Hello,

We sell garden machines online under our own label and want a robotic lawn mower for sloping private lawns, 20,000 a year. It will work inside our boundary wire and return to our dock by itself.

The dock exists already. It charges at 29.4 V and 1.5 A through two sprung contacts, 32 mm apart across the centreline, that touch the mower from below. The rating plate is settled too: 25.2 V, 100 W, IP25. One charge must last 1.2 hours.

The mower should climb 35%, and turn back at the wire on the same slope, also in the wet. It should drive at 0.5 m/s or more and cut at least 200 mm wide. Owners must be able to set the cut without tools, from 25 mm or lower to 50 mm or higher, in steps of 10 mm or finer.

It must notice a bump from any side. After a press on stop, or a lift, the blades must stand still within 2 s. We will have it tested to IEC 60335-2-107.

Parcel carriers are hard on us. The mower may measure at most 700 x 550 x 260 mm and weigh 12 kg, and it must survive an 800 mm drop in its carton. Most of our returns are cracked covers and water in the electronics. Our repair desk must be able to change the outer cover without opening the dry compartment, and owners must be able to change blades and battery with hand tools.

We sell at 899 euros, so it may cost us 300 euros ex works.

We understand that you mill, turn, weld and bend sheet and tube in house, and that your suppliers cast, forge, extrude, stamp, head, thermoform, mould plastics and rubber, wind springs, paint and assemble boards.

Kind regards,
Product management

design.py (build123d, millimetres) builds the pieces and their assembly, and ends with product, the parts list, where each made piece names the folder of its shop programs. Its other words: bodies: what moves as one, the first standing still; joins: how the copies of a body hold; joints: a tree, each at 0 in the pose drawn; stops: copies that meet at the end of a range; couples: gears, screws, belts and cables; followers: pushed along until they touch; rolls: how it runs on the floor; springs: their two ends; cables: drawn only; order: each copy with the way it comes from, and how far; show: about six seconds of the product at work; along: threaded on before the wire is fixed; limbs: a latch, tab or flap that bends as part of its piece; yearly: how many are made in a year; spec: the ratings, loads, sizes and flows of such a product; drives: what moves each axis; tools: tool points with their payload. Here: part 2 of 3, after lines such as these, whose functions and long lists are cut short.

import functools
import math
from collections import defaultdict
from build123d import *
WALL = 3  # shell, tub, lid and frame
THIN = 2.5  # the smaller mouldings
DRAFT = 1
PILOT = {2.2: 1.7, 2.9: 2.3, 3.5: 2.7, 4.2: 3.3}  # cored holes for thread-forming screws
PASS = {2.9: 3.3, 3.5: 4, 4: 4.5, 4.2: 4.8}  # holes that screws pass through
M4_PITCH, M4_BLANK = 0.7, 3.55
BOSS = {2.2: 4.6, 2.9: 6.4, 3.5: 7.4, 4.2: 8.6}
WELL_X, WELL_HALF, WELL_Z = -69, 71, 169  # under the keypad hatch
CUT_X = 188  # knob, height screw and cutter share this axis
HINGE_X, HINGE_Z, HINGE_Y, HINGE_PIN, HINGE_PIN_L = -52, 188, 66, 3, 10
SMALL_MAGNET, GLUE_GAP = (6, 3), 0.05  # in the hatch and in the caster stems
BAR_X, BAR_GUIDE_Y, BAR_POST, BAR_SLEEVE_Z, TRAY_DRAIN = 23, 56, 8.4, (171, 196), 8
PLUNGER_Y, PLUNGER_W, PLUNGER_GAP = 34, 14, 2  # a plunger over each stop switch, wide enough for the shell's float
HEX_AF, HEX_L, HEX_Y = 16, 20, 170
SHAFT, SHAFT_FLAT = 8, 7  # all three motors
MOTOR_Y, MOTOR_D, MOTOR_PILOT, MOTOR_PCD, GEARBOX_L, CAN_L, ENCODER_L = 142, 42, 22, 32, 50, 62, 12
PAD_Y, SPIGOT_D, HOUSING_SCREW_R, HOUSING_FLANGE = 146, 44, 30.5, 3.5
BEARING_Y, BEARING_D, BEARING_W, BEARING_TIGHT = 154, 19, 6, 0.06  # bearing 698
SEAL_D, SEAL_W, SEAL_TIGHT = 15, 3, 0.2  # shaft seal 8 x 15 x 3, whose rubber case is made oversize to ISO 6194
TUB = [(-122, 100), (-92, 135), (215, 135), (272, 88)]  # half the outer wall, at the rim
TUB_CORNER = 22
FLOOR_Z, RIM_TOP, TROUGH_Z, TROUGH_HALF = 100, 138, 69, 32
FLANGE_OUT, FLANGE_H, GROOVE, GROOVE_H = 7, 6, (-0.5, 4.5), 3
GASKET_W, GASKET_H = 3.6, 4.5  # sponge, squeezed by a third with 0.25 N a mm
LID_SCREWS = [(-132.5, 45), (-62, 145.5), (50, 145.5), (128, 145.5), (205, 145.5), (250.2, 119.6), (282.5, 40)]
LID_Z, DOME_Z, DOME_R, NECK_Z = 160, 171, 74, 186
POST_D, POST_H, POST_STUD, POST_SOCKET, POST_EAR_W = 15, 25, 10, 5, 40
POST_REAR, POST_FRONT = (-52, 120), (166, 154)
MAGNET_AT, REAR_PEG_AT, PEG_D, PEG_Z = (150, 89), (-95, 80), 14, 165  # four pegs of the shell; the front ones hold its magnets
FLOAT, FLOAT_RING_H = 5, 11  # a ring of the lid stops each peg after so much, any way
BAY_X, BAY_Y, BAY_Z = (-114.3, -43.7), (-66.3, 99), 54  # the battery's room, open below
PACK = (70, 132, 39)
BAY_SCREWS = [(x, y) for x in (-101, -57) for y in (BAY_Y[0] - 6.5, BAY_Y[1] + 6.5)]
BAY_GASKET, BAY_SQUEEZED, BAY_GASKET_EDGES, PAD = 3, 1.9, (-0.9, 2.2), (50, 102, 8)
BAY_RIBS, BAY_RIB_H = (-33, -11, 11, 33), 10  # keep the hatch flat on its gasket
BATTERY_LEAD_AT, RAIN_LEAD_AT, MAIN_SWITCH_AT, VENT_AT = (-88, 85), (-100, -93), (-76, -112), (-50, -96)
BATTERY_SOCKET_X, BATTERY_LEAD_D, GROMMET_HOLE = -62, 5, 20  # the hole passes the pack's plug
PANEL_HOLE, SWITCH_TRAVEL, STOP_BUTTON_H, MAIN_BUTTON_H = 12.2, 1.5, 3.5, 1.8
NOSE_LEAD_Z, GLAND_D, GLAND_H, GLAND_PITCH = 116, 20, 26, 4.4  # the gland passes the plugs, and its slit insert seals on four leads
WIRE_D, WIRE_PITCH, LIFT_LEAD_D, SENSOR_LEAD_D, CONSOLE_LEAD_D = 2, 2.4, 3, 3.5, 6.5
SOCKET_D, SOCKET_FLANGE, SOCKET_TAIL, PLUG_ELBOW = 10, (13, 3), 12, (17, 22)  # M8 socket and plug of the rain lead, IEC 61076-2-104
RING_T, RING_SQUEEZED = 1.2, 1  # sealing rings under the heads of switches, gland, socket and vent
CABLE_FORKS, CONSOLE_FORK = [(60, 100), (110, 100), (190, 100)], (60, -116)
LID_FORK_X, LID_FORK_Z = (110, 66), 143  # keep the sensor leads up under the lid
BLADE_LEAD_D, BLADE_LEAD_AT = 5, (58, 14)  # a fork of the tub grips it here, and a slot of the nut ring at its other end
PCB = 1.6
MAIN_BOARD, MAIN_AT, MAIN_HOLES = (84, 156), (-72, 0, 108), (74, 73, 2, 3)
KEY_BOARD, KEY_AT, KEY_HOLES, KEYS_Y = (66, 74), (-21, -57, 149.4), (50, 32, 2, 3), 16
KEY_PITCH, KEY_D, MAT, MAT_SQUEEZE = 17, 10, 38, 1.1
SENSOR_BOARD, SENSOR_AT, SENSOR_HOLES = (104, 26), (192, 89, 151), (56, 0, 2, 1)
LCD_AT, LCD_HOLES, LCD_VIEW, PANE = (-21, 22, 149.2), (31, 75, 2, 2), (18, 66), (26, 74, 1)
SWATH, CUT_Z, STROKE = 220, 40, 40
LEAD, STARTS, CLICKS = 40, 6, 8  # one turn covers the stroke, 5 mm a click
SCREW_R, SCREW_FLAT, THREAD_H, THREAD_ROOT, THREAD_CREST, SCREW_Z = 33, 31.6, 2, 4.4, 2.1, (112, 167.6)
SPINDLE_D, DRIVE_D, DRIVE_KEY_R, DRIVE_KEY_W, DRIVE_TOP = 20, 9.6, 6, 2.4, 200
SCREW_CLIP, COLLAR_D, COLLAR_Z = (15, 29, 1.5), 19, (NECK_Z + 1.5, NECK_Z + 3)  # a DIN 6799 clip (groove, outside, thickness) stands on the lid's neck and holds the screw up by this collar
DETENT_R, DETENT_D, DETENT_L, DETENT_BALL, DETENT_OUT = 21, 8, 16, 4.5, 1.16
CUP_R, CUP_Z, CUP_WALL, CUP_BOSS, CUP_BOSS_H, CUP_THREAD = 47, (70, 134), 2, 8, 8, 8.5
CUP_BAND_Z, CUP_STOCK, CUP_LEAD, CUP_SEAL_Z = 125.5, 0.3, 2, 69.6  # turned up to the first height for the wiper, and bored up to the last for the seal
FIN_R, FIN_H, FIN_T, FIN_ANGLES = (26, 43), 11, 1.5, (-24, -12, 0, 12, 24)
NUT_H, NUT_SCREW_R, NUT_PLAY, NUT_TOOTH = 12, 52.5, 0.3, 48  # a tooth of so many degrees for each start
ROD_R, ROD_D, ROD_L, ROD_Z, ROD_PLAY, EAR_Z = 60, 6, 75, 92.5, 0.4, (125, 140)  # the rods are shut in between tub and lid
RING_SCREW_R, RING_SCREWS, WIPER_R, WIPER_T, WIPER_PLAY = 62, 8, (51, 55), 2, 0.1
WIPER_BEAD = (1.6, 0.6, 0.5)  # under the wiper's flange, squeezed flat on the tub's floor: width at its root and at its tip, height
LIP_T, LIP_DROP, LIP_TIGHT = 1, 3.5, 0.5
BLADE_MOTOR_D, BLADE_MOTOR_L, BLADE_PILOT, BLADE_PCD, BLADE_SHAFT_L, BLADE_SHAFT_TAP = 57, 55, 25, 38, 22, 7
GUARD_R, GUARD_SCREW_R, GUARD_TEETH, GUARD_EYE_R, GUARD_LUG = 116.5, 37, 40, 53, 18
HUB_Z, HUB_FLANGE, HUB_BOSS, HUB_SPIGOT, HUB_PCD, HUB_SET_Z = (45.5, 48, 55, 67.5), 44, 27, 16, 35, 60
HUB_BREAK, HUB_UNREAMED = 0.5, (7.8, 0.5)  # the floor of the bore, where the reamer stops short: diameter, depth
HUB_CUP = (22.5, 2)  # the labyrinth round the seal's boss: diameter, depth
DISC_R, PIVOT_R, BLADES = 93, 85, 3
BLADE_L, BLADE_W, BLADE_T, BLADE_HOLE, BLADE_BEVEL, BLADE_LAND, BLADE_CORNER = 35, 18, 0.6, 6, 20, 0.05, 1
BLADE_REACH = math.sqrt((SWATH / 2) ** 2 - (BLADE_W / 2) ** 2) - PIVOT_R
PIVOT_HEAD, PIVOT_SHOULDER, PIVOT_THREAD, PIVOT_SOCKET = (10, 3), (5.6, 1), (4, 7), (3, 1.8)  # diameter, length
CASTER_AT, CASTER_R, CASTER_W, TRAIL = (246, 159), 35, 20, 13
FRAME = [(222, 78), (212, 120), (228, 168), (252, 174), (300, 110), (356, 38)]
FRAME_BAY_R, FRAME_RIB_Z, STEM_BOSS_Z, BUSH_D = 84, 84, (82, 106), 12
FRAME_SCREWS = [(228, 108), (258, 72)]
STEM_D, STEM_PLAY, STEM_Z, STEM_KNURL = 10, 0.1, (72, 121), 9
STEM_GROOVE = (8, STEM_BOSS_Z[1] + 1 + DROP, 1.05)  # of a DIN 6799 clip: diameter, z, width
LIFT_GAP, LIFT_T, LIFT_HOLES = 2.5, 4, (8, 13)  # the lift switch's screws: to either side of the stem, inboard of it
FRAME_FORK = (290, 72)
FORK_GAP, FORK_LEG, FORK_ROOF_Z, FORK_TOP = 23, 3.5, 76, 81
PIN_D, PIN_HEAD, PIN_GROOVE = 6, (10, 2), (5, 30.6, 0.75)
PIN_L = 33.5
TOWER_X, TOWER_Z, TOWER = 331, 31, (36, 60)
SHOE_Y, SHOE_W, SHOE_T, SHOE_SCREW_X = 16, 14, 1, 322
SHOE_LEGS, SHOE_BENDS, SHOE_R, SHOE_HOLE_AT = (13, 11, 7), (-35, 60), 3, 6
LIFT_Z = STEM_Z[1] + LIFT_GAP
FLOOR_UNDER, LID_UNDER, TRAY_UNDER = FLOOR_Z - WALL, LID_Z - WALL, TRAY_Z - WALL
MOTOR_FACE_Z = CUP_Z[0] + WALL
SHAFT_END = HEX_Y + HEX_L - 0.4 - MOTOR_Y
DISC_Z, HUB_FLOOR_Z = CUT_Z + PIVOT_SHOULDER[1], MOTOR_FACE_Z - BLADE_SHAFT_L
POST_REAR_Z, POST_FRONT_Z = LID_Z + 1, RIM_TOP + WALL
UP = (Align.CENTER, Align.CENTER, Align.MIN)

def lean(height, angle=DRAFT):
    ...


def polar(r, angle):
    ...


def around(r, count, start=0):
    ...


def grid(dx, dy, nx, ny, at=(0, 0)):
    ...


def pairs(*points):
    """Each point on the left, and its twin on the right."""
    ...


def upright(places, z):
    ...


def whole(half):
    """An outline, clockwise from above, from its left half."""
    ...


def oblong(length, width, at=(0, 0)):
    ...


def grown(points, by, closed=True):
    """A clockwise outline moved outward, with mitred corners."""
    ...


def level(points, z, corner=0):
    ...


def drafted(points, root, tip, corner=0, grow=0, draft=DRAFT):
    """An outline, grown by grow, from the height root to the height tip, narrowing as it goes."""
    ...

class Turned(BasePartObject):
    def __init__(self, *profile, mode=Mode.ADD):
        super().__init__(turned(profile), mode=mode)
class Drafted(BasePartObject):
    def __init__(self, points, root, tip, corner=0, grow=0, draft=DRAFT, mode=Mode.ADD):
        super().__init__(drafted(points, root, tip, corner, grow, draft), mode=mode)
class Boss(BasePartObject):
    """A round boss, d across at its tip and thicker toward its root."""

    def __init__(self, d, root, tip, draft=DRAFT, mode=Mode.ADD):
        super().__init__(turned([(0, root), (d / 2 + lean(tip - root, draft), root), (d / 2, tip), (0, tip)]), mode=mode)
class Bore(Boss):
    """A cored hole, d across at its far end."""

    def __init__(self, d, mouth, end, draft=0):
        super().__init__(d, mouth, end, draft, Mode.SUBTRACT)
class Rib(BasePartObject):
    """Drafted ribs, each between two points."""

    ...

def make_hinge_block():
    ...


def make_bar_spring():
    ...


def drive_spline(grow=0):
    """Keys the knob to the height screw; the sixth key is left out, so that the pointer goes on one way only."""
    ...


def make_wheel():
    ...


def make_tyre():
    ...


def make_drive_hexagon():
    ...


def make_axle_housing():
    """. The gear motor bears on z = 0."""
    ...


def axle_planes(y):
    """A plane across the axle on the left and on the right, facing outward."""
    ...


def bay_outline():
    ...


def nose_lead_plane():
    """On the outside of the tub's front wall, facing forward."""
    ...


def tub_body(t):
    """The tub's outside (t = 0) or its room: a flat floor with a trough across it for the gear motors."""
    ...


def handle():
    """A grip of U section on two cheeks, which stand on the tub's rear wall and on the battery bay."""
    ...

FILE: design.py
@functools.cache
def make_tub():
    under, rim = FLOOR_UNDER, RIM_TOP
    with BuildPart() as tub:
        add(tub_body(0))
        Drafted(whole(TUB), rim, rim - FLANGE_H, TUB_CORNER, FLANGE_OUT)
        with Locations(*pairs(*LID_SCREWS)):
            Boss(BOSS[4.2], rim, rim - 14)
        with Locations(*axle_planes(TUB[1][1] - 2)):  # pads for the axle housings
            Boss(SPIGOT_D + 7, 0, PAD_Y - TUB[1][1] + 2)
            with PolarLocations(HOUSING_SCREW_R, 4, 45):
                Boss(BOSS[4.2], 0, PAD_Y - TUB[1][1] + 2)
                Rib([((-6, 0), (-3, 0))], 2.4, 0, PAD_Y - TUB[1][1] + 2)
        add(handle())
        add(tub_body(WALL), mode=Mode.SUBTRACT)
        add(drafted(whole(TUB), rim, rim - GROOVE_H, TUB_CORNER, GROOVE[1]) - drafted(whole(TUB), rim - GROOVE_H, rim, TUB_CORNER, GROOVE[0]), mode=Mode.SUBTRACT)
        # battery bay
        Drafted(bay_outline(), under, BAY_Z, 1, WALL + 0.3, 0.6)
        with Locations(*BAY_SCREWS):
            Boss(BOSS[4.2], under, BAY_Z - BAY_SQUEEZED, 0.6)
        Rib([((x, y), (x, y - math.copysign(5, y))) for x, y in BAY_SCREWS], BOSS[4.2] - 0.6, under, BAY_Z)  # fill the crevice between boss and wall
        Drafted(bay_outline(), BAY_Z, under, 1, 0.45, 0.6, Mode.SUBTRACT)
        Rib([((x, PACK[1] / 2 + 1.5), (x + way * 10, PACK[1] / 2 + 1.5)) for x, way in ((BAY_X[0] - 1, 1), (BAY_X[1] + 1, -1))], 1.8, under, BAY_Z + 12)
        with Locations(*BAY_SCREWS):
            Bore(PILOT[4.2], BAY_Z - BAY_SQUEEZED, BAY_Z + 14)
            Bore(4.2, FLOOR_Z, BAY_Z + 16.5, 0.6)
        # bosses on the floor
        with Locations(*grid(*MAIN_HOLES, MAIN_AT)):
            Boss(BOSS[2.9], FLOOR_Z, MAIN_AT[2])
            Bore(PILOT[2.9], MAIN_AT[2], FLOOR_Z - 0.8)
        with Locations(*pairs(*FRAME_SCREWS)):
            Boss(BOSS[4.2], FLOOR_Z, FLOOR_Z + 13.5)
            Bore(PILOT[4.2], under, FLOOR_Z + 11)
        with Locations(*CABLE_FORKS, CONSOLE_FORK):
            Rib([((-4, y), (4, y)) for y in (-4.2, 4.2)], 1.6, FLOOR_Z, FLOOR_Z + 14)
        with Locations(BLADE_LEAD_AT):
            Rib([((side * (BLADE_LEAD_D / 2 + 0.8), -3), (side * (BLADE_LEAD_D / 2 + 0.8), 3)) for side in (1, -1)], 1.6, FLOOR_Z, FLOOR_Z + 18)
        Rib([((x, -131), (x, 131)) for x in (45, 85)], 1.8, under + 1, under - 6)
        with Locations((CUT_X, 0)):
            Bore(2 * WIPER_R[0] - 0.2, FLOOR_Z, under, 2)
            with PolarLocations(RING_SCREW_R, RING_SCREWS, 180 / RING_SCREWS):
                Boss(BOSS[3.5], under, FLOOR_Z - 13.5)
                Bore(PILOT[3.5], FLOOR_Z, FLOOR_Z - 11)
            with PolarLocations(ROD_R, 2, 90):
                Boss(ROD_D + 5, under, ROD_Z - THIN)
                Bore(ROD_D + 0.1, FLOOR_Z, ROD_Z, 0.6)
        with Locations(*pairs(*LID_SCREWS)):
            Bore(PILOT[4.2], rim, rim - 14)
        with Locations(*axle_planes(PAD_Y)):
            Turned((0, 0), (SPIGOT_D / 2 + 1.65, 0), (SPIGOT_D / 2 + 1.6, -2.6), (SPIGOT_D / 2 + 0.25, -2.6), (SPIGOT_D / 2 + 0.1, -16), (0, -16), mode=Mode.SUBTRACT)
            with PolarLocations(HOUSING_SCREW_R, 4, 45):
                Bore(PILOT[4.2], 0, -11)
        with Locations(BATTERY_LEAD_AT):
            Bore(GROMMET_HOLE, FLOOR_Z, under, 1)
        with Locations(MAIN_SWITCH_AT, VENT_AT):
            Bore(PANEL_HOLE, FLOOR_Z, under)
        with Locations(RAIN_LEAD_AT):
            Bore(SOCKET_D + 0.2, FLOOR_Z, under)
        with Locations(nose_lead_plane()):
            Bore(GLAND_D + 0.2, 1, -WALL - 1)
    return tub.part


def make_lid_gasket():
    middle, low = sum(GROOVE) / 2, RIM_TOP - GROOVE_H
    with BuildPart() as gasket:
        Drafted(whole(TUB), low, low + GASKET_H, TUB_CORNER, middle + GASKET_W / 2, 2)
        Drafted(whole(TUB), low + GASKET_H, low, TUB_CORNER, middle - GASKET_W / 2 + lean(GASKET_H, 2), 2, Mode.SUBTRACT)
    return gasket.part


def key_places():
    """From the middle of the keypad board."""
    return grid(KEY_PITCH, KEY_PITCH, 2, 2, (0, KEYS_Y))


@functools.cache
def make_lid():
    rim, top, under, dome = RIM_TOP, RIM_TOP + WALL, LID_UNDER, DOME_Z - WALL
    with BuildPart() as lid:
        Drafted(whole(TUB), rim, top, TUB_CORNER, FLANGE_OUT)
        with Locations(*pairs(*LID_SCREWS)):
            Boss(11, rim, top)
        for side in (1, -1):
            Drafted(oblong(POST_EAR_W, 30, (POST_FRONT[0], side * (POST_FRONT[1] - 5.5))), rim, top, 9)  # ears for the front posts
        Drafted(whole(TUB), top, LID_Z, TUB_CORNER, -2.7, 2)
        fillet(lid.faces().sort_by(Axis.Z)[-1].edges(), 5)
        Drafted(whole(TUB), rim, rim - 4, TUB_CORNER, -WALL - 0.3, 4)  # spigot into the tub
        with Locations((CUT_X, 0)):
            Turned((0, under), (DOME_R, under), (DOME_R - 0.5, DOME_Z - 2), (DOME_R - 2.5, DOME_Z), (SPINDLE_D / 2 + 3.9, DOME_Z), (SPINDLE_D / 2 + 3.7, NECK_Z), (0, NECK_Z))
        with BuildPart(mode=Mode.SUBTRACT) as room:
            Drafted(whole(TUB), rim - 4, under, TUB_CORNER, -5.45, 2)
            fillet(room.faces().sort_by(Axis.Z)[-1].edges(), 2)
        with Locations((CUT_X, 0)):
            bore, gland = SPINDLE_D / 2 + 0.2, SPINDLE_D / 2 + 1.55
            Turned((0, under), (DOME_R - WALL, under), (DOME_R - WALL - 0.4, dome), (bore + 0.8, dome), (bore + 0.15, dome + 1), (bore, NECK_Z - 2.7), (gland, NECK_Z - 2.7), (gland + 0.05, NECK_Z), (0, NECK_Z), mode=Mode.SUBTRACT)
            with PolarLocations(ROD_R, 2, 90):
                Boss(ROD_D + 4.6, dome, EAR_Z[1] + STROKE / 2)
                Turned((0, dome), (ROD_D / 2 + 0.08, dome), (ROD_D / 2 + 0.15, dome - 7.2), (ROD_D / 2 + 0.8, dome - 8), (0, dome - 8), mode=Mode.SUBTRACT)
            with PolarLocations(DETENT_R, CLICKS):
                Bore(0.4, dome, dome + 1.12, 55)  # a dimple for each click
        Rib([((x, -127), (x, 127)) for x in (48, 84)], 1.8, under, under - 7)
        jaw = SENSOR_LEAD_D / 2 + 0.8
        for place in (*upright(pairs((LID_FORK_X[0], SENSOR_AT[1])), 0), *(at * Rot(0, 0, 90) for at in upright(pairs((LID_FORK_X[1], 30)), 0))):
            with Locations(place):
                Rib([((-3, y), (3, y)) for y in (-jaw, jaw)], 1.6, under, LID_FORK_Z)
        r, high = PEG_D / 2 + FLOAT, LID_Z + FLOAT_RING_H
        with Locations(*pairs(MAGNET_AT, REAR_PEG_AT)):  # the shell's stops
            Turned((r - 0.1, LID_Z), (r + WALL, LID_Z), (r + WALL - 0.2, high), (r + 0.7, high), (r + 0.1, high - 1))
        with Locations(*pairs(*((x, y + r + WALL / 2) for x, y in (MAGNET_AT, REAR_PEG_AT)))):  # each drains at its outer side, so that it is whole where a bump ahead or astern lands the peg
            Drafted(oblong(3, 6), high + 1, LID_Z, mode=Mode.SUBTRACT)
        with Locations(*pairs(POST_REAR)):
            Boss(POST_D, LID_Z, POST_REAR_Z, 10)
            Boss(10, under, POST_REAR_Z - POST_STUD - 3.5)
            Bore(5, POST_REAR_Z, POST_REAR_Z - POST_STUD - 1)
        for places, screw, seat in (
            (grid(*KEY_HOLES, KEY_AT), 2.9, KEY_AT[2] + PCB),
            (grid(*LCD_HOLES, LCD_AT), 2.2, LCD_AT[2]),
            (pairs(*grid(*SENSOR_HOLES, SENSOR_AT)), 2.9, SENSOR_AT[2]),
        ):
            with Locations(*places):
                Boss(BOSS[screw], under, seat)
                Bore(PILOT[screw], seat, under + 1)
        Drafted(oblong(*PANE[:2], LCD_AT), LID_Z, LID_Z - PANE[2], 2, 0.3, 3, Mode.SUBTRACT)
        Drafted(oblong(*LCD_VIEW, LCD_AT), LID_Z, under, 1, draft=3, mode=Mode.SUBTRACT)
        with Locations(KEY_AT[:2]), Locations(*key_places()):
            Bore(KEY_D + 0.6, LID_Z, under, 3)
        with Locations(*pairs((BAR_X, PLUNGER_Y))):
            Bore(PANEL_HOLE, LID_Z, under)
        with Locations(*pairs(*LID_SCREWS)):
            Bore(PASS[4.2], top, rim)
        with Locations(*pairs(POST_FRONT)):
            Bore(PASS[4], top, rim)
    return lid.part


def make_key_mat():
    """Stands on the keypad board; the lid squeezes its rim."""
    web, outline = LID_UNDER - KEY_AT[2] - PCB, oblong(MAT, MAT, (0, KEYS_Y))
    with BuildPart() as mat:
        Drafted(outline, 0, web + MAT_SQUEEZE, 4, draft=2)
        Drafted(outline, web + MAT_SQUEEZE, web, 4, -2.2, 10, Mode.SUBTRACT)
        Drafted(outline, 0, web - 1.2, 4, -2.5, 2, Mode.SUBTRACT)
        with Locations(*key_places()):
            Turned((0, web), (KEY_D / 2, web), (KEY_D / 2 - 0.2, web + 4.2), (KEY_D / 2 - 1, web + 5), (0, web + 5))
            Boss(3.5, web - 1, 4.55, 5)  # presses the tact switch
    return mat.part


def make_display_pane():
    with BuildPart() as pane:
        with BuildSketch():
            RectangleRounded(*PANE[:2], 2)
        extrude(amount=PANE[2])
    return pane.part


def make_battery_hatch():
    top = BAY_Z - BAY_SQUEEZED
    with BuildPart() as hatch:
        Drafted(bay_outline(), top, top - WALL, 1, WALL + 2)
        with Locations(*BAY_SCREWS):
            Boss(12, top, top - WALL)
            Bore(PASS[4.2], top, top - WALL)
        add(drafted(bay_outline(), top, top + 4, 4, -1, 3) - drafted(bay_outline(), top + 4, top, 4, -2.7, 3))  # lip that locates hatch and gasket
        xs, ends = [sum(BAY_X) / 2 + x for x in BAY_RIBS], (BAY_Y[0] + 1, BAY_Y[1] - 1)
        Rib([*(((x, ends[0]), (x, ends[1])) for x in xs), *(((xs[0] - 2, y), (xs[-1] + 2, y)) for y in ends)], 1.8, top - WALL, top - WALL - BAY_RIB_H)
    return hatch.part


def make_battery_gasket():
    with BuildPart() as gasket:
        with BuildSketch():
            add(Face(level(grown(bay_outline(), BAY_GASKET_EDGES[1]), 0, 3)))
            add(Face(level(grown(bay_outline(), BAY_GASKET_EDGES[0]), 0, 3)), mode=Mode.SUBTRACT)
        extrude(amount=BAY_GASKET, dir=(0, 0, 1))
    return gasket.part


def make_battery_pad():
    with BuildPart() as pad:
        with BuildSketch():
            RectangleRounded(*PAD[:2], 5)
        extrude(amount=PAD[2])
    return pad.part


def board_helper(size, holes):
    with BuildPart() as board:
        with BuildSketch():
            RectangleRounded(*size, 2)
            with Locations(*grid(*holes)):
                Circle(1.6, mode=Mode.SUBTRACT)
        extrude(amount=PCB)
    return board.part


def make_main_board():
    return board_helper(MAIN_BOARD, MAIN_HOLES)


def make_keypad_board():
    return board_helper(KEY_BOARD, KEY_HOLES)


def make_sensor_board():
    return board_helper(SENSOR_BOARD, SENSOR_HOLES)


# ---------------------------------------------------------------- front frame and casters

def frame_plan(t, root, tip):
    with BuildPart() as plan:
        Drafted(whole(FRAME), root, tip, 10, -t)
        with Locations((CUT_X - 14, 0)):
            Bore(2 * (FRAME_BAY_R + t), tip, root, DRAFT)
    return plan.part


def lift_screws():
    return pairs(*((CASTER_AT[0] + side * LIFT_HOLES[0], CASTER_AT[1] - LIFT_HOLES[1]) for side in (-1, 1)))


def make_front_frame():
    top, (low, high), seat = FLOOR_UNDER, STEM_BOSS_Z, BUSH_D / 2 - 0.02
    with BuildPart() as frame:
        add(frame_plan(0, top, FRAME_RIB_Z))
        with BuildPart(mode=Mode.SUBTRACT):
            Drafted(whole(FRAME), FRAME_RIB_Z, top - WALL, 10, -THIN)
            with Locations((CUT_X - 14, 0)):
                Bore(2 * (FRAME_BAY_R + THIN), top, FRAME_RIB_Z, DRAFT)
        lines = [((243, 152), (240, 53)), ((249, 152), (282, 52)), ((282, 52), (282, 0)), ((216, 124), (280, 132)), ((242, 88), (312, 92)), ((282, 52), (314, 26))]
        Rib([((a[0], side * a[1]), (b[0], side * b[1])) for a, b in lines for side in (1, -1)], 2, top - 1, FRAME_RIB_Z + 1)
        Drafted(oblong(*TOWER, (TOWER_X, 0)), top, TOWER_Z, 5, lean(top - TOWER_Z))  # carries the charging shoes
        Drafted(oblong(*TOWER, (TOWER_X, 0)), top, TOWER_Z + WALL, 5, lean(top - TOWER_Z) - WALL, mode=Mode.SUBTRACT)
        Rib([((SHOE_SCREW_X - 6, y + side * (SHOE_W / 2 + 1.1)), (SHOE_SCREW_X + 4, y + side * (SHOE_W / 2 + 1.1))) for y in (SHOE_Y, -SHOE_Y) for side in (1, -1)], 1.8, TOWER_Z, TOWER_Z - 2)
        (run, fall), (along, up) = polar(SHOE_LEGS[1], SHOE_BENDS[0]), polar(2 * SHOE_R + SHOE_T, 90 + SHOE_BENDS[0])
        with Locations(*pairs((SHOE_SCREW_X + SHOE_LEGS[0] - SHOE_HOLE_AT + run + along, SHOE_Y))):
            Rib([((0, 1 - SHOE_W / 2), (0, SHOE_W / 2 - 1))], 2, TOWER_Z, TOWER_Z + fall + up - 2 * SHOE_R - SHOE_T + 0.2)  # backs the shoe's knee
        with Locations(*pairs(CASTER_AT)):
            Turned((0, low), (8.8, low), (9.05, top), (8.8, high), (0, high))
            Turned((0, low), (seat + 0.07, low), (seat, low + 5.2), (seat, low + 8), (seat - 0.1, top), (seat, high - 8), (seat, high - 5.2), (seat + 0.07, high), (0, high), mode=Mode.SUBTRACT)  # a seat for each bush
        (left, y), (right, _) = lift_screws()[::2]
        Rib([((left, side * y), (right, side * y)) for side in (1, -1)], 1.8, top, LIFT_Z - 6)
        with Locations(*lift_screws()):  # pillars of the lift switches
            Boss(BOSS[2.9], top, LIFT_Z, 0.6)
            Bore(PILOT[2.9], LIFT_Z, LIFT_Z - 10.5)
            Bore(2.4, top - WALL, LIFT_Z - 12.5, 0.6)
        with Locations(*pairs(FRAME_FORK)):
            Rib([((x, -4), (x, 4)) for x in (-LIFT_LEAD_D / 2 - 0.8, LIFT_LEAD_D / 2 + 0.8)], 1.6, top, top + 8)
        with Locations(*pairs(*FRAME_SCREWS)):
            Bore(PASS[4.2], top, top - WALL)
        with Locations(*pairs((SHOE_SCREW_X, SHOE_Y)), (TOWER_X + 8, 0)):  # two screws and a drain
            Bore(PASS[4], TOWER_Z + WALL, TOWER_Z)
    return frame.part


def make_charging_shoe():
    """A skid that rides onto the dock's sprung contact. Its top face is z = 0 at the screw."""
    with BuildPart() as shoe:
        with BuildSketch(Plane.XZ):
            with BuildLine():
                line = Line((-SHOE_HOLE_AT, -SHOE_T / 2), (SHOE_LEGS[0] - SHOE_HOLE_AT, -SHOE_T / 2))
                for angle, leg in zip(SHOE_BENDS, SHOE_LEGS[1:]):
                    bend = JernArc(line @ 1, line % 1, SHOE_R + SHOE_T / 2, angle)
                    line = Line(bend @ 1, bend @ 1 + (bend % 1) * leg)
            trace(line_width=SHOE_T)
        extrude(amount=SHOE_W / 2, both=True)
        Bore(PASS[4], 1, -1)
    return shoe.part


def make_caster_fork():
    inner, outer, roof = FORK_GAP / 2, FORK_GAP / 2 + FORK_LEG, FORK_ROOF_Z
    with BuildPart() as fork:
        with BuildSketch(Plane.XZ):
            with Locations((-TRAIL, CASTER_R)):
                Circle(8)
            Polygon((-TRAIL - 7.99, CASTER_R + 0.3), (-TRAIL + 7.4, CASTER_R - 3), (12, roof - 3), (12.1, roof), (-TRAIL - 9.5, roof), align=None)
        extrude(amount=outer + 2, both=True)
        Drafted(oblong(80, 2 * outer), roof, 20, grow=lean(roof - CASTER_R, 0.6), draft=0.6, mode=Mode.INTERSECT)
        Drafted(oblong(80, 2 * inner), 20, roof - WALL, grow=lean(CASTER_R - 20, 0.6), draft=0.6, mode=Mode.SUBTRACT)
        Turned((0, STEM_Z[0]), (7.9, STEM_Z[0]), (8, roof), (7.8, FORK_TOP), (0, FORK_TOP))
        Bore(STEM_D, STEM_Z[0], FORK_TOP)
        with Locations(Plane.XZ.shift_origin((-TRAIL, 0, CASTER_R))):
            Bore(PIN_D + 0.2, -outer - 2, outer + 2)
    return fork.part


def make_caster_stem():
    (low, high), (groove_d, groove_z, groove_w), r, shank = STEM_Z, STEM_GROOVE, STEM_D / 2, (STEM_D - STEM_PLAY) / 2
    with BuildPart() as stem:  # its lower end is knurled and moulded into the fork
        Turned((0, low), (r - 0.4, low), (r, low + 0.4), (r, low + STEM_KNURL), (shank, low + STEM_KNURL), (shank, groove_z), (groove_d / 2, groove_z), (groove_d / 2, groove_z + groove_w),
               (shank, groove_z + groove_w), (shank, high - 0.6), (r - 0.6, high), (0, high))
        Bore(SMALL_MAGNET[0] + 2 * GLUE_GAP, high, high - SMALL_MAGNET[1])
    return stem.part


def make_caster_wheel():
    r, w, hub, bore = CASTER_R, CASTER_W / 2, FORK_GAP / 2 - 0.4, PIN_D / 2 + 0.1
    half = [(bore + 0.11, hub - 0.4), (bore + 0.5, hub), (5.8, hub), (6.1, 1.4), (r - 3.3, 1.4), (r - 3.1, w), (r - 1.2, w), (r - 0.4, w - 4)]
    with BuildPart() as wheel:
        Turned((bore, 0), *half, (r, 0), *((x, -z) for x, z in reversed(half)))
    return wheel.part


def make_caster_axle():
    """Its head bears on z = 0."""
    (head_d, head_h), (groove_d, groove_z, groove_w), r = PIN_HEAD, PIN_GROOVE, PIN_D / 2
    with BuildPart() as axle:
        Turned((0, -head_h), (head_d / 2 - 0.5, -head_h), (head_d / 2, 0.5 - head_h), (head_d / 2, 0), (r, 0), (r, groove_z), (groove_d / 2, groove_z), (groove_d / 2, groove_z + groove_w),
               (r, groove_z + groove_w), (r, PIN_L - 0.5), (r - 0.5, PIN_L), (0, PIN_L))
    return axle.part


# ---------------------------------------------------------------- cutter and height setting, about the cutter's axis

def thread_piece(section, z, start, angle):
    """A length of right-hand thread: its section (radius, height), swept on from the angle start; it passes the height z at the angle 0."""
    steps = max(4, round(angle / 15))
    turns = [start + angle * k / steps for k in range(steps + 1)]
    return Solid.make_loft([Wire.make_polygon([(*polar(r, a), z + dz + LEAD * a / 360) for r, dz in section]) for a in turns])


def flank(width, r):
    """Half the width at the radius r of the screw's thread, were it this wide at its root."""
    return (width - (THREAD_ROOT - THREAD_CREST) * (r - SCREW_R) / THREAD_H) / 2


@functools.cache
def make_height_screw():
    (low, high), pitch, r = SCREW_Z, LEAD / STARTS, SCREW_R
    middle, spindle, groove, collar = CUP_Z[1] + NUT_H / 2, SPINDLE_D / 2, SCREW_CLIP[0] / 2, COLLAR_D / 2
    section = [(x, way * flank(THREAD_ROOT, x)) for x, way in ((r - 0.6, -1), (r + THREAD_H, -1), (r + THREAD_H, 1), (r - 0.6, 1))]
    with BuildPart() as screw:
        Turned((0, low), (r, low), (r, high), (0, high))
        with PolarLocations(0, 2):
            add([thread_piece(section, middle + k * pitch, -84, 168) for k in range(-5, 6)])
        with BuildSketch(Plane.XY.offset(low)):  # two flats at the mould's parting
            Polygon(*((x, side * (SCREW_FLAT - lean(x))) for x, side in ((-40, -1), (0, -1), (40, -1), (40, 1), (0, 1), (-40, 1))), align=None)
        extrude(amount=high - low, mode=Mode.INTERSECT)
        Turned((0, high), (spindle + 0.15, high), (spindle, NECK_Z - 0.7), (spindle - 0.6, NECK_Z - 0.1), (groove, NECK_Z - 0.1),
               (groove, COLLAR_Z[0]), (collar, COLLAR_Z[0]), (collar, COLLAR_Z[1] - 0.5), (collar - 0.5, COLLAR_Z[1]), (0, COLLAR_Z[1]))
        add(drive_spline())
        with BuildPart(mode=Mode.SUBTRACT):  # hollow, for the motor to rise into
            Turned((0, low), (r - 2.1, low), (r - 2.6, high - THIN), (spindle - 2.3, high - THIN), (spindle - 2.5, NECK_Z - 3), (0, NECK_Z - 3))
            Drafted(oblong(2 * r, 2 * (SCREW_FLAT - 1.9)), low, NECK_Z, draft=0.55, mode=Mode.INTERSECT)
        Bore(9, NECK_Z - 3.5, NECK_Z + 0.5, DRAFT)  # keeps the wall inside the clip's groove as thin as the rest
        Bore(PILOT[3.5], DRIVE_TOP, DRIVE_TOP - 11)
        with Locations((DETENT_R, 0)):
            Boss(DETENT_D + 5, high - 1, high - DETENT_L)
            Bore(DETENT_D, high, high - DETENT_L)  # M8
    return screw.part


@functools.cache
def make_nut_ring():
    low, pitch, bore = CUP_Z[1], LEAD / STARTS, SCREW_R + THREAD_H + NUT_PLAY
    half = lambda x: pitch / 2 - flank(THREAD_ROOT, x) - NUT_PLAY / 2
    section = [(x, way * half(x)) for x, way in ((SCREW_R + NUT_PLAY, -1), (bore + 0.5, -1), (bore + 0.5, 1), (SCREW_R + NUT_PLAY, 1))]
    with BuildPart() as nut:
        Turned((bore + 0.2, low), (CUP_R - CUP_WALL - 2.2, low), (CUP_R - CUP_WALL - 2.1, low - 2), (CUP_R - CUP_WALL - 0.4, low - 2), (CUP_R - CUP_WALL - 0.2, low), (CUP_R + 1, low), (CUP_R + 0.9, low + WALL),
               (bore + THIN + 0.1, low + WALL), (bore + THIN - 0.1, low + NUT_H), (bore, low + NUT_H))
        with PolarLocations(0, STARTS, 180 / STARTS):
            add(thread_piece(section, low + NUT_H / 2, -NUT_TOOTH / 2, NUT_TOOTH))
        with PolarLocations(NUT_SCREW_R, 4, 45):
            Drafted(oblong(14, 10, (-2, 0)), low, low + WALL, 4)
            Bore(PASS[4], low, low + WALL)
        with PolarLocations(ROD_R, 2, 90):
            Drafted(oblong(16, 9, (-7, 0)), low, low + WALL)
            Rib([((bore + 1 - ROD_R, 0), (-4, 0))], 2, low + 1, EAR_Z[1] - 0.5)
            Turned((0, EAR_Z[0]), (5.3, EAR_Z[0]), (5.5, low), (5.35, EAR_Z[1]), (0, EAR_Z[1]))
            for end in EAR_Z:
                Bore(ROD_D + ROD_PLAY, end, low, 0.6)
        Drafted(oblong(14, BLADE_LEAD_D, (-bore - THIN - 7.3, 0)), low + WALL + 1, low - 3, 2, mode=Mode.SUBTRACT)  # grips the motor's lead
    return nut.part


def cup_casting():
    """The cup before it is turned and tapped. It is the blade motor's heat sink: its fins stand in the disc's wind."""
    (low, high), face, seal, foot = CUP_Z, MOTOR_FACE_Z, CUP_SEAL_Z, CUP_R + CUP_STOCK
    r, mouth, pilot, nose = foot + lean(high - low, 0.65), CUP_R - CUP_WALL, face - 2.2, seal - SEAL_W - 0.4
    inner, seat = mouth - lean(high - face, 1.25), SEAL_D / 2 - CUP_STOCK
    with BuildPart() as cup:
        with BuildSketch(Plane.XZ) as section:
            Polygon((r, high), (mouth, high), (inner, face), (BLADE_PILOT / 2 + 0.2, face), (BLADE_PILOT / 2 + 0.05, pilot), (5.5, pilot), (5.4, seal), (seat - 0.15, seal),
                    (seat, nose), (10.2, nose), (10.5, low - 1.5), (14.6, low - 1.5), (14.8, low), (foot, low), align=None)
            fillet([v for v in section.vertices() if v.X > inner - 1 and v.Y < face + 1], 1)
        revolve(axis=Axis.Z)
        Drafted(oblong(2.2, 28, (r - 0.8, 0)), high, high - 3, draft=1.5)  # land for the gate
        for angle in filter(None, (quarter + a for quarter in range(0, 360, 90) for a in FIN_ANGLES)):  # the one in front is left out, for the set screw's key
            with Locations(Location(polar(sum(FIN_R) / 2, angle), angle)):
                Drafted(oblong(FIN_R[1] - FIN_R[0], FIN_T), low, low - FIN_H, grow=lean(FIN_H, 2), draft=2)
        with PolarLocations(NUT_SCREW_R, 4, 45):
            Boss(CUP_BOSS, high, high - CUP_BOSS_H, 2)
            Drafted(oblong(5, 4, (r - NUT_SCREW_R + 1.3, 0)), high, high - CUP_BOSS_H, draft=2)
            Bore(2.5, high - CUP_BOSS_H, high, 2)
        with PolarLocations(GUARD_SCREW_R, 4, 45):
            Boss(CUP_BOSS, face, low + CUP_THREAD + 4.5, 3)
            Bore(2.5, low, low + 7.5, 2)
        with PolarLocations(BLADE_PCD / 2, 4, 45):
            Bore(PASS[4] - 0.2, face, low, 3)
        Drafted(oblong(10, 9, (-CUP_R, 0)), high + 1, high - 7, draft=5, mode=Mode.SUBTRACT)  # notch for the motor's lead
    return cup.part


def make_motor_cup():
    (low, high), seat, mouth = CUP_Z, SEAL_D / 2, CUP_SEAL_Z - SEAL_W
    with BuildPart() as cup:
        add(cup_casting())
        Turned((CUP_R - lean(CUP_LEAD, 30), low), (CUP_R + 3, low), (CUP_R + 3, CUP_BAND_Z), (CUP_R, CUP_BAND_Z), (CUP_R, low + CUP_LEAD), mode=Mode.SUBTRACT)
        Turned((0, mouth - 0.4), (seat + 0.25, mouth - 0.4), (seat, mouth), (seat, CUP_SEAL_Z), (0, CUP_SEAL_Z), mode=Mode.SUBTRACT)
        with PolarLocations(NUT_SCREW_R, 4, 45):
            Bore(4, high, high - CUP_BOSS_H)  # M4
        with PolarLocations(GUARD_SCREW_R, 4, 45):
            Turned((0, low), (2, low), (2, low + CUP_THREAD), (1.65, low + CUP_THREAD), (1.65, low + CUP_THREAD + 1.2), (0, low + CUP_THREAD + 2.2), mode=Mode.SUBTRACT)  # M4, blind
    return cup.part


def make_guide_ring():
    """Its pocket centres the wiper on the bore that guides the cup."""
    low, bore, top, pocket = FLOOR_Z, CUP_R + 0.25, EAR_Z[0] - STROKE / 2, WIPER_R[1] + WIPER_PLAY
    with BuildPart() as ring:
        Turned((bore, low + WIPER_T), (pocket, low + WIPER_T), (pocket + lean(WIPER_T, 15), low), (RING_SCREW_R + 5.5, low), (RING_SCREW_R + 5.4, low + WALL), (WIPER_R[1] + 2.4, low + WALL),
               (WIPER_R[1] + 1.4, top - 0.4), (bore + 0.8, top - 0.4), (bore + 0.05, top - 1.2))
        with PolarLocations(ROD_R, 2, 90):
            Boss(ROD_D + 5, low + 2, top)  # the nut's ears land here at the lowest cut
            Bore(ROD_D + ROD_PLAY, top, low)
        with PolarLocations(RING_SCREW_R, RING_SCREWS, 180 / RING_SCREWS):
            Bore(PASS[3.5], low + WALL, low)
    return ring.part


def make_wiper():
    """A flange, whose bead the guide ring presses on the tub's floor, and a thin lip that slopes down to the cup and scrapes it."""
    (root, outer), tip, (dx, dz) = WIPER_R, CUP_R - LIP_TIGHT, polar(LIP_T, -40)
    middle, (wide, narrow, high) = sum(WIPER_R) / 2, WIPER_BEAD
    with BuildPart() as wiper:
        Turned((outer, 0), (outer - 0.05, WIPER_T), (root, WIPER_T), (tip, -LIP_DROP), (tip + dx, dz - LIP_DROP), (root - 0.4, 0))
        Turned((middle - wide / 2, 0), (middle + wide / 2, 0), (middle + narrow / 2, -high), (middle - narrow / 2, -high))
    return wiper.part


def guard_underside():
    """Radii and heights, from the rim inward."""
    top, r = CUP_Z[0], GUARD_R
    return [(r - WALL, CUT_Z + 4), (r - WALL - 0.2, top - 19.8), (r - 5.4, top - 16.2), (r - 9.6, top - 14.6), (54.8, top - 10.6), (CUP_R + 0.6, top - WALL), (0, top - WALL)]


def make_guard():
    top, r, rim, lug = CUP_Z[0], GUARD_R, CUT_Z + 4, GUARD_SCREW_R - 6
    with BuildPart() as guard:
        Turned((0, top), (CUP_R + 0.1, top), (CUP_R + 0.2, top + 2.5), (CUP_R + 2.2, top + 2.5), (CUP_R + 2.6, top - 1), (56, top - 8), (r - 9, top - 12), (r - 3.5, top - 14), (r - 0.4, top - 19), (r, rim), *guard_underside())
        with BuildPart(mode=Mode.SUBTRACT):  # open but for four lugs: the disc draws air down the cup and over its fins
            Boss(2 * GUARD_EYE_R, top + 3, top - 11, 2)
            with PolarLocations(lug + 15, 4, 45):
                Drafted(oblong(30, GUARD_LUG), top - 12, top + 4, 3, draft=2, mode=Mode.SUBTRACT)
        with PolarLocations(r - WALL / 2, GUARD_TEETH):
            Drafted(oblong(2.6, 7), rim, rim - 8, draft=4)  # comb that keeps fingers out and lets grass in
        with PolarLocations(GUARD_SCREW_R, 4, 45):
            Bore(PASS[4], top, top - WALL)
    return guard.part

def make_cutter_hub():
    (spigot, low, flange, top), (cup_d, cup_h), c = HUB_Z, HUB_CUP, HUB_BREAK
    with BuildPart() as hub:
        Turned((0, spigot), (HUB_SPIGOT / 2 - c, spigot), (HUB_SPIGOT / 2, spigot + c), (HUB_SPIGOT / 2, low), (HUB_FLANGE / 2, low), (HUB_FLANGE / 2, flange - c), (HUB_FLANGE / 2 - c, flange),
               (HUB_BOSS / 2, flange), (HUB_BOSS / 2, top - c), (HUB_BOSS / 2 - c, top), (0, top))
        Bore(cup_d, top, top - cup_h)
        Bore(SHAFT, top - cup_h, top - cup_h - c, 45)
        Bore(SHAFT, top, HUB_FLOOR_Z + HUB_UNREAMED[1])
        Bore(HUB_UNREAMED[0], top, HUB_FLOOR_Z)  # the end screw draws this floor against the shaft
        Bore(PASS[4], top, spigot)
        with PolarLocations(HUB_PCD / 2, 3, 60):
            Bore(4, low, flange)  # M4
        with Locations(Plane.YZ.shift_origin((0, 0, HUB_SET_Z))):
            Bore(4, 0, HUB_BOSS)  # M4, for the set screw
    return hub.part


def make_cutter_disc():
    low, seat, r = DISC_Z, HUB_Z[1], DISC_R
    with BuildPart() as disc:
        Turned((HUB_SPIGOT / 2 + 0.1, seat), (30, seat), (52, low + WALL), (r - THIN - 0.2, low + WALL), (r - THIN, low + 6.5), (r - 0.2, low + 6.5), (r, low), (51.5, low), (29.6, seat - WALL), (HUB_SPIGOT / 2 + 0.05, seat - WALL))
        with PolarLocations(PIVOT_R, BLADES):
            Boss(10.6, low + 1, low + 9)
            Rib([((-42, 0), (-4, 0))], 2, low + 2.9, low + 6.5)
            Bore(5, low, low + 9)  # for an M4 insert
        with PolarLocations(HUB_PCD / 2, 3, 60):
            Bore(PASS[4], seat, seat - WALL)
    return disc.part


def make_blade():
    """About its pivot, with both long edges ground."""
    bevel = (BLADE_T - BLADE_LAND) / lean(1, BLADE_BEVEL)
    with BuildPart() as blade:
        with BuildSketch():
            with Locations((BLADE_REACH - BLADE_L / 2, 0)):
                RectangleRounded(BLADE_L, BLADE_W, BLADE_CORNER)
            Circle(BLADE_HOLE / 2, mode=Mode.SUBTRACT)
        extrude(amount=BLADE_T)
        with BuildSketch(Plane.YZ):
            Polygon((-BLADE_W / 2, 0), (BLADE_W / 2, 0), (BLADE_W / 2, BLADE_LAND), (BLADE_W / 2 - bevel, BLADE_T), (bevel - BLADE_W / 2, BLADE_T), (-BLADE_W / 2, BLADE_LAND), align=None)
        extrude(amount=BLADE_L, both=True, mode=Mode.INTERSECT)
    return blade.part


def make_blade_screw():
    """A shoulder screw; the blade rests on its head at z = 0."""
    (head_d, head_h), (shoulder_d, shoulder_h), (d, length), (key, depth) = PIVOT_HEAD, PIVOT_SHOULDER, PIVOT_THREAD, PIVOT_SOCKET
    with BuildPart() as screw:
        Turned((0, -head_h), (head_d / 2 - 1.6, -head_h), (head_d / 2, 1.6 - head_h), (head_d / 2, 0), (shoulder_d / 2, 0), (shoulder_d / 2, shoulder_h), (M4_BLANK / 2, shoulder_h),
               (M4_BLANK / 2, shoulder_h + M4_PITCH), (d / 2, shoulder_h + M4_PITCH), (d / 2, shoulder_h + length - 0.5), (d / 2 - 0.5, shoulder_h + length), (0, shoulder_h + length))
        with BuildSketch(Plane.XY.offset(-head_h)):
            RegularPolygon(key / 2, 6, major_radius=False)
        extrude(amount=depth, mode=Mode.SUBTRACT)
    return screw.part


# ---------------------------------------------------------------- bought parts

def tapping_screw(d, length):
    head, high = {2.2: (4.2, 1.83), 2.9: (5.5, 2.41), 3.5: (6.6, 2.9), 4.2: (8, 3.49)}[d]
    with BuildPart() as screw:
        Turned((0, -length), (0.1 * d, -length), (d / 2, 0.8 * d - length), (d / 2, 0), (head / 2, 0), (head / 2, 0.58 * high), (0.33 * head, high), (0, high))
        with BuildSketch(Plane.XY.offset(high)):
            Rectangle(0.52 * head, 0.12 * head)
            Rectangle(0.12 * head, 0.52 * head)
        extrude(amount=-0.55 * high, mode=Mode.SUBTRACT)
    return screw.part


def m4_screw(length, head):
    """ISO 4762 "cap", ISO 7380 "button", or ISO 4026 "set"."""
    shape, key, depth = {
        "cap": ([(3.5, 0), (3.5, 3.6), (3.15, 4), (0, 4)], 3, 2.2),
        "button": ([(3.8, 0), (3.8, 0.35), (3.45, 0.9), (2.6, 1.7), (1.55, 2.2), (0, 2.2)], 2.5, 1.5),
        "set": ([(0, 0)], 2, 2.3),
    }[head]
    with BuildPart() as screw:
        Turned((0, -length), (1.55, -length), (2, 0.48 - length), (2, 0), *shape)
        with BuildSketch(Plane.XY.offset(shape[-1][1])):
            RegularPolygon(key / 2, 6, major_radius=False)
        extrude(amount=-depth, mode=Mode.SUBTRACT)
    return screw.part


def ring(bore, outside, low, high):
    with BuildPart() as part:
        Boss(outside, low, high, 0)
        Bore(bore, low, high)
    return part.part


def hexagon_nut(d, flats, low, high):
    with BuildPart() as nut:
        with BuildSketch(Plane.XY.offset(low)):
            RegularPolygon(flats / 2, 6, major_radius=False)
            Circle(d / 2, mode=Mode.SUBTRACT)
        extrude(amount=high - low)
    return nut.part


def e_clip(groove, outside, thick):
    with BuildPart() as clip:
        with BuildSketch():
            Circle(outside / 2)
            Circle(groove / 2, mode=Mode.SUBTRACT)
            with Locations((outside / 2, 0)):
                Rectangle(outside, 0.82 * groove, mode=Mode.SUBTRACT)
        extrude(amount=thick)
    return clip.part


def o_ring(bore, cord):
    with BuildPart() as part:
        Torus((bore + cord) / 2, cord / 2)
    return part.part


def rod(d, length, bevel):
    with BuildPart() as part:
        Boss(d, 0, length, 0)
        chamfer(part.edges().filter_by(GeomType.CIRCLE), bevel)
    return part.part


def make_shaft_seal():
    r, out = SHAFT / 2, (SEAL_D + SEAL_TIGHT) / 2
    with BuildPart() as seal:
        Turned((out - 0.3, 0), (out, 0.3), (out, SEAL_W), (out - 1, SEAL_W), (out - 1, 0.9), (r + 1.3, 0.9), (r + 1.3, SEAL_W - 0.2), (r + 0.6, SEAL_W - 0.2), (r - 0.15, 2.1), (r + 0.7, 0))
    return seal.part


def make_gearbox():
    with BuildPart() as box:
        Boss(MOTOR_D, 0, -GEARBOX_L, 0)
        chamfer(box.edges().filter_by(GeomType.CIRCLE), 0.4)
        for z in (-9, 2 - GEARBOX_L):
            add(ring(MOTOR_D - 0.8, MOTOR_D + 1, z, z + 0.5), mode=Mode.SUBTRACT)  # joints of front cover, ring gear and motor flange
        Boss(MOTOR_PILOT, 0, 2, 0)
        with PolarLocations(MOTOR_PCD / 2, 4, 45):
            Bore(4, 0, -8)
        Bore(SHAFT + 0.2, 2, -8)
    return box.part


def make_wheel_motor():
    end = -GEARBOX_L - CAN_L
    with BuildPart() as motor:
        Boss(MOTOR_D - 0.2, -GEARBOX_L, end, 0)
        fillet(motor.edges().group_by(Axis.Z)[0], 1.2)
        Boss(MOTOR_D - 4, end, end - ENCODER_L, 0)  # encoder under its cap
        with Locations((-8, 0, end - ENCODER_L - 2)):
            Box(6, 16, 4)  # six-way plug
    return motor.part


def make_wheel_shaft():
    end, r = SHAFT_END, SHAFT / 2 - 0.02
    with BuildPart() as shaft:
        Turned((0, -8), (r, -8), (r, end - 0.6), (r - 0.6, end), (0, end))
        with Locations((SHAFT_FLAT, 0, HEX_Y - MOTOR_Y)):
            Box(SHAFT, SHAFT, HEX_L, align=UP, mode=Mode.SUBTRACT)
        Bore(4, end, end - 12)  # M4
    return shaft.part


def make_blade_motor():
    """Its flange is z = 0, and the shaft points down."""
    r = BLADE_MOTOR_D / 2
    with BuildPart() as motor:
        Turned((0, -2), (BLADE_PILOT / 2, -2), (BLADE_PILOT / 2, 0), (r, 0), (r, 9), (r - 0.5, 9), (r - 0.5, BLADE_MOTOR_L - 14), (r, BLADE_MOTOR_L - 14), (r, BLADE_MOTOR_L - 1.5), (r - 1.5, BLADE_MOTOR_L), (0, BLADE_MOTOR_L))
        with PolarLocations(BLADE_PCD / 2, 4, 45):
            Bore(4, 0, 7)
        Bore(SHAFT + 0.2, -2, 20)
    return motor.part


def make_blade_shaft():
    end, r = -BLADE_SHAFT_L, SHAFT / 2 - 0.01
    with BuildPart() as shaft:
        Turned((0, 20), (r, 20), (r, end + 0.8), (r - 0.6, end), (0, end))
        with Locations((SHAFT_FLAT, 0, end)):
            Box(SHAFT, SHAFT, 13, align=UP, mode=Mode.SUBTRACT)
        Bore(4, end, end + BLADE_SHAFT_TAP)  # M4
    return shaft.part


def make_battery():
    with BuildPart() as pack:
        Box(*PACK, align=UP)
        fillet(pack.edges().filter_by(Axis.X), 9)  # fourteen cells lie across it, in two layers
        with Locations((BATTERY_SOCKET_X - sum(BAY_X) / 2, PACK[1] / 2 + 2.5, PACK[2] / 2 - 1)):
            Box(16, 5, 8)  # keyed five-way socket, with the lead's plug in it
    return pack.part


def make_rubber_post():
    with BuildPart() as post:
        Turned((0, -POST_STUD), (1.55, -POST_STUD), (2, 0.5 - POST_STUD), (2, 0), (POST_D / 2, 0), (POST_D / 2, 2), (POST_D / 2 - 1, 7), (POST_D / 2 - 1, POST_H - 7), (POST_D / 2, POST_H - 2), (POST_D / 2, POST_H), (0, POST_H))
        Bore(4, POST_H, POST_H - POST_SOCKET)
    return post.part


def make_switch_body():
    with BuildPart() as body:
        Turned((0, -18), (5, -18), (5, -12), (6, -12), (6, 0), (7, 0), (7, 0.7), (6.2, 1.5), (4.6, 1.5), (4.6, -2.6), (0, -2.6))
        with Locations((2.5, 0, -23), (-2.5, 0, -23)):
            Box(0.5, 2.2, 5, align=UP)
    return body.part


def switch_button(top):
    with BuildPart() as button:
        Turned((0, -1), (4.5, -1), (4.5, top - 0.25), (4.25, top), (0, top))
    return button.part


def make_vent():
    with BuildPart() as vent:
        Turned((0, -10), (6, -10), (6, 0), (8.5, 0), (8.5, 4), (7, 6), (0, 6))
        Bore(7, -10, 3)
    return vent.part


def make_grommet():
    """Moulded on the battery's lead, which it seals and holds."""
    r, bore = GROMMET_HOLE / 2 + 0.4, BATTERY_LEAD_D / 2
    with BuildPart() as grommet:
        Turned((bore, 6), (bore + 2, 6), (bore + 3, 2), (r + 1.5, 2), (r + 2.3, 1.2), (r + 2.3, 0), (r, 0), (r, -WALL), (r + 1.3, -WALL), (r - 1, -WALL - 2.5),
               (r - 2.5, -WALL - 2.5), (r - 2.5, 0), (bore + 2, 0), (bore + 1.5, -WALL - 2.5), (bore, -WALL - 2.5))
    return grommet.part


def make_gland():
    """Its hexagon bears on the sealing ring at z = 0."""
    r, h = GLAND_D / 2, GLAND_PITCH / 2
    with BuildPart() as gland:
        Turned((0, -9), (r - 0.7, -9), (r, -8.3), (r, 0), (r + 0.6, 0), (r + 0.6, 6.5), (r + 1.6, 6.5), (r + 1.6, 18), (r + 0.6, 23), (r - 2.3, GLAND_H), (0, GLAND_H))
        add([hexagon_nut(GLAND_D - 1, 24, 0, 5.5), hexagon_nut(GLAND_D - 1, 24, 6.5, 16)])
        Bore(14.5, -9, 5.5)
        for d, y in ((WIRE_D, -h), (LIFT_LEAD_D, h)):
            with Locations((h, y), (-h, y)):
                Bore(d, 5.5, GLAND_H)
    return gland.part


def make_rain_socket():
    """Its flange bears on the sealing ring at z = 0."""
    (flange, high), r = SOCKET_FLANGE, SOCKET_D / 2
    with BuildPart() as socket:
        Turned((0, -SOCKET_TAIL), (r, -SOCKET_TAIL), (r, 0), (flange / 2, 0), (flange / 2, high - 0.4), (flange / 2 - 0.4, high), (0, high))
        Bore(8, high, high - 7.5)
        with Locations(*pairs((0, WIRE_PITCH / 2))):
            Boss(1.4, -SOCKET_TAIL, -SOCKET_TAIL - 3, 0)
    return socket.part


def make_rain_plug():
    """Its screw ring bears on the socket at z = 0, and its lead leaves toward -x."""
    high, reach = PLUG_ELBOW
    with BuildPart() as plug:
        Turned((0, -6.5), (3.5, -6.5), (4, -6), (4, 0), (5, 0), (5, 8), (4, 8), (4, 9), (4.8, 9), (4.8, high + 3.5), (3.5, high + 5), (0, high + 5))
        with Locations(Plane((0, 0, high), z_dir=(-1, 0, 0))):
            Boss(7, 0, reach, 2)
            Bore(WIRE_PITCH + WIRE_D + 0.2, reach, reach - 6)
    return plug.part


def make_lift_switch():
    """Its Hall element lies over z = 0, and its flange toward -y."""
    dx, dy = LIFT_HOLES
    with BuildPart() as switch:
        with BuildSketch():
            with Locations((0, -dy)):
                RectangleRounded(2 * dx + 7, 7, 3)
            with Locations((0, (4 - dy) / 2)):
                RectangleRounded(9, dy + 4, 2)
            with Locations((-dx, -dy), (dx, -dy)):
                Circle(PASS[2.9] / 2, mode=Mode.SUBTRACT)
        extrude(amount=LIFT_T)
    return switch.part


def make_lock_nut():
    with BuildPart() as nut:
        add(hexagon_nut(4, 7, 0, 3.2))
        Turned((2, 3.2), (3.3, 3.2), (3.3, 4.5), (2.8, 5), (2, 5))
    return nut.part


def make_stem_bush():
    with BuildPart() as bush:
        Turned((5, 1), (9, 1), (9, 0), (BUSH_D / 2, 0), (BUSH_D / 2, -8.2), (5.55, -9), (5, -9))
    return bush.part


def make_detent_body():
    with BuildPart() as body:
        Boss(DETENT_D, 0, -DETENT_L, 0)
        chamfer(body.edges().filter_by(GeomType.CIRCLE), 0.6)
        Bore(DETENT_BALL + 0.1, 0, -0.6 * DETENT_L)
        with Locations((0, 0, -DETENT_L)):
            Box(DETENT_D + 1, 1.2, 1.5, align=UP, mode=Mode.SUBTRACT)  # slot, reached from below
    return body.part


def make_detent_ball():
    with BuildPart() as ball:
        with Locations((0, 0, DETENT_OUT - DETENT_BALL / 2)):
            Sphere(DETENT_BALL / 2)
    return ball.part


def make_ring_terminal():
    with BuildPart() as terminal:
        with BuildSketch():
            Circle(4)
            with Locations((4, 0)):
                Rectangle(8, 2.8)
            Circle(2.15, mode=Mode.SUBTRACT)
        extrude(amount=0.75)
        with Locations(Plane.YZ.offset(7).shift_origin((7, 0, 2.15))):
            Boss(4.3, 0, 10, 0)
            Bore(2.4, 10, 4)
    return terminal.part


def make_display():
    """A 1602 module with its I2C board, long along y; the front of its board is z = 0."""
    with BuildPart() as display:
        with Locations((0, 0, -PCB)):
            Box(36, 80, PCB, align=UP)
        Box(24.3, 71.3, 7.6, align=UP)
        with Locations((0, 0, 7.1)):
            Box(16, 64.5, 1, align=UP, mode=Mode.SUBTRACT)
        with Locations((7.8, 13, -PCB - 6.5)):
            Box(19, 41.5, 6.5, align=UP)
        with Locations(*grid(*LCD_HOLES)):
            Bore(2.5, 0, -PCB)
    return display.part


# ---------------------------------------------------------------- assembly

def inverted(places, z):
    return [place * Rot(180, 0, 0) for place in upright(places, z)]


def on_axle(y):
    return [plane.location for plane in axle_planes(y)]


CUTTER = Location((CUT_X, 0, 0))
KEY_TOP, SENSOR_FACE = KEY_AT[2] + PCB, SENSOR_AT[2] - PCB
FORK_SIDE = FORK_GAP / 2 + FORK_LEG + 0.1
TERMINAL_T, NUT_T, WASHER_T, POST_WASHER_T, SCREW_SEAL_T = 0.75, 3.2, 1, 0.8, 1
RAIN_TURN, SHOE_TURN = 20, 30  # the terminals' barrels, from straight ahead

if __name__ == "__main__":
    screw_22, screw_29_short, screw_29, screw_29_long = tapping_screw(2.2, 6.5), tapping_screw(2.9, 8), tapping_screw(2.9, 9.5), tapping_screw(2.9, 13)
    screw_35, screw_35_long, screw_42, screw_42_long = tapping_screw(3.5, 13), tapping_screw(3.5, 16), tapping_screw(4.2, 13), tapping_screw(4.2, 16)
    cap_8, cap_10, cap_12 = m4_screw(8, "cap"), m4_screw(10, "cap"), m4_screw(12, "cap")
    button_10, button_12, button_20 = m4_screw(10, "button"), m4_screw(12, "button"), m4_screw(20, "button")
    nut, panel_nut, insert, magnet = hexagon_nut(4, 7, 0, NUT_T), hexagon_nut(12, 14, 0, 3), ring(4, 5, -8, 0), rod(10, 4, 0.15)
    washer, post_washer, screw_seal = ring(4.3, 12, 0, WASHER_T), ring(4.3, 9, 0, POST_WASHER_T), ring(4, 7, 0, SCREW_SEAL_T)
    lock_nut, small_magnet, lift_switch, stop_button = make_lock_nut(), rod(*SMALL_MAGNET, 0.15), make_lift_switch(), switch_button(STOP_BUTTON_H)
    inner_ring, outer_ring, housing_ring = ring(SHAFT, 11.5, 0, BEARING_W), ring(11.56, BEARING_D, 0, BEARING_W), o_ring(SPIGOT_D, 2)
    stem_clip, axle_clip, guide_rod = e_clip(STEM_GROOVE[0], 16, 1), e_clip(PIN_GROOVE[0], 11, 0.7), rod(ROD_D, ROD_L, 0.6)
    seal, post, bush, terminal = make_shaft_seal(), make_rubber_post(), make_stem_bush(), make_ring_terminal()
    gearbox, wheel_motor, wheel_shaft, switch_body = make_gearbox(), make_wheel_motor(), make_wheel_shaft(), make_switch_body()
    housing, hexagon, wheel, tyre, sensor_board = make_axle_housing(), make_drive_hexagon(), make_wheel(), make_tyre(), make_sensor_board()
    fork, stem, caster_wheel, caster_axle, shoe = make_caster_fork(), make_caster_stem(), make_caster_wheel(), make_caster_axle(), make_charging_shoe()
    blade, blade_screw, hinge_block, hinge_pin, bar_spring = make_blade(), make_blade_screw(), make_hinge_block(), rod(HINGE_PIN, HINGE_PIN_L, 0.3), make_bar_spring()

    casters, shoes, guides = pairs(CASTER_AT), pairs((SHOE_SCREW_X, SHOE_Y)), pairs((BAR_X, BAR_GUIDE_Y))
    caster_axles = [place * Location((-TRAIL, 0, CASTER_R), (90, 0, 0)) for place in upright(casters, 0)]
    pivots = [CUTTER * place for place in PolarLocations(PIVOT_R, BLADES)]
    hinges = upright(pairs((HINGE_X, HINGE_Y)), WELL_Z)
    gland, socket, stop_switches = nose_lead_plane().location, inverted([RAIN_LEAD_AT], FLOOR_UNDER)[0], pairs((BAR_X, PLUNGER_Y))
    wall_holes = [*inverted([VENT_AT, MAIN_SWITCH_AT], FLOOR_UNDER), *upright(stop_switches, LID_Z)]
    panel_ring, gland_ring, socket_ring = (ring(bore, outside, (RING_SQUEEZED - RING_T) / 2, (RING_SQUEEZED + RING_T) / 2) for bore, outside in ((12, 14.5), (GLAND_D, 24), (SOCKET_D, 13)))
    gearbox_screws = [side * place for side in on_axle(PAD_Y) for place in upright(around(MOTOR_PCD / 2, 4, 45), 0)]
    motor_screws = [CUTTER * place for place in inverted(around(BLADE_PCD / 2, 4, 45), CUP_Z[0])]
    posts = [*upright(pairs(POST_REAR), POST_REAR_Z), *inverted(pairs(POST_FRONT), POST_FRONT_Z + POST_H)]

    assembly = Compound(children=[
        Location() * make_tub(),  # Tub-1
        Location((0, 0, (GROOVE_H - GASKET_H) / 2)) * make_lid_gasket(),  # Lid gasket-1
        Location() * make_lid(),  # Lid-1
        *[place * screw_42_long for place in upright(pairs(*LID_SCREWS), RIM_TOP + WALL)],  # Lid screw
        Location((*BATTERY_LEAD_AT, FLOOR_Z)) * make_grommet(),  # Grommet-1
        *[place * panel_ring for place in wall_holes],  # Sealing ring
        gland * gland_ring,  # Gland ring-1
        gland * Pos(0, 0, RING_SQUEEZED) * make_gland(),  # Gland-1
        gland * Location((0, 0, -WALL), (180, 0, 0)) * hexagon_nut(GLAND_D, 24, 0, 3),  # Gland nut-1
        socket * socket_ring,  # Rain socket ring-1
        socket * Pos(0, 0, RING_SQUEEZED) * make_rain_socket(),  # Rain socket-1
        Location((*RAIN_LEAD_AT, FLOOR_Z)) * hexagon_nut(SOCKET_D, 12, 0, 2.5),  # Rain socket nut-1
        socket * Pos(0, 0, RING_SQUEEZED + SOCKET_FLANGE[1]) * make_rain_plug(),  # Rain plug-1
        inverted([VENT_AT], FLOOR_UNDER - RING_SQUEEZED)[0] * make_vent(),  # Vent-1
        Location((*VENT_AT, FLOOR_Z)) * panel_nut,  # Vent nut-1
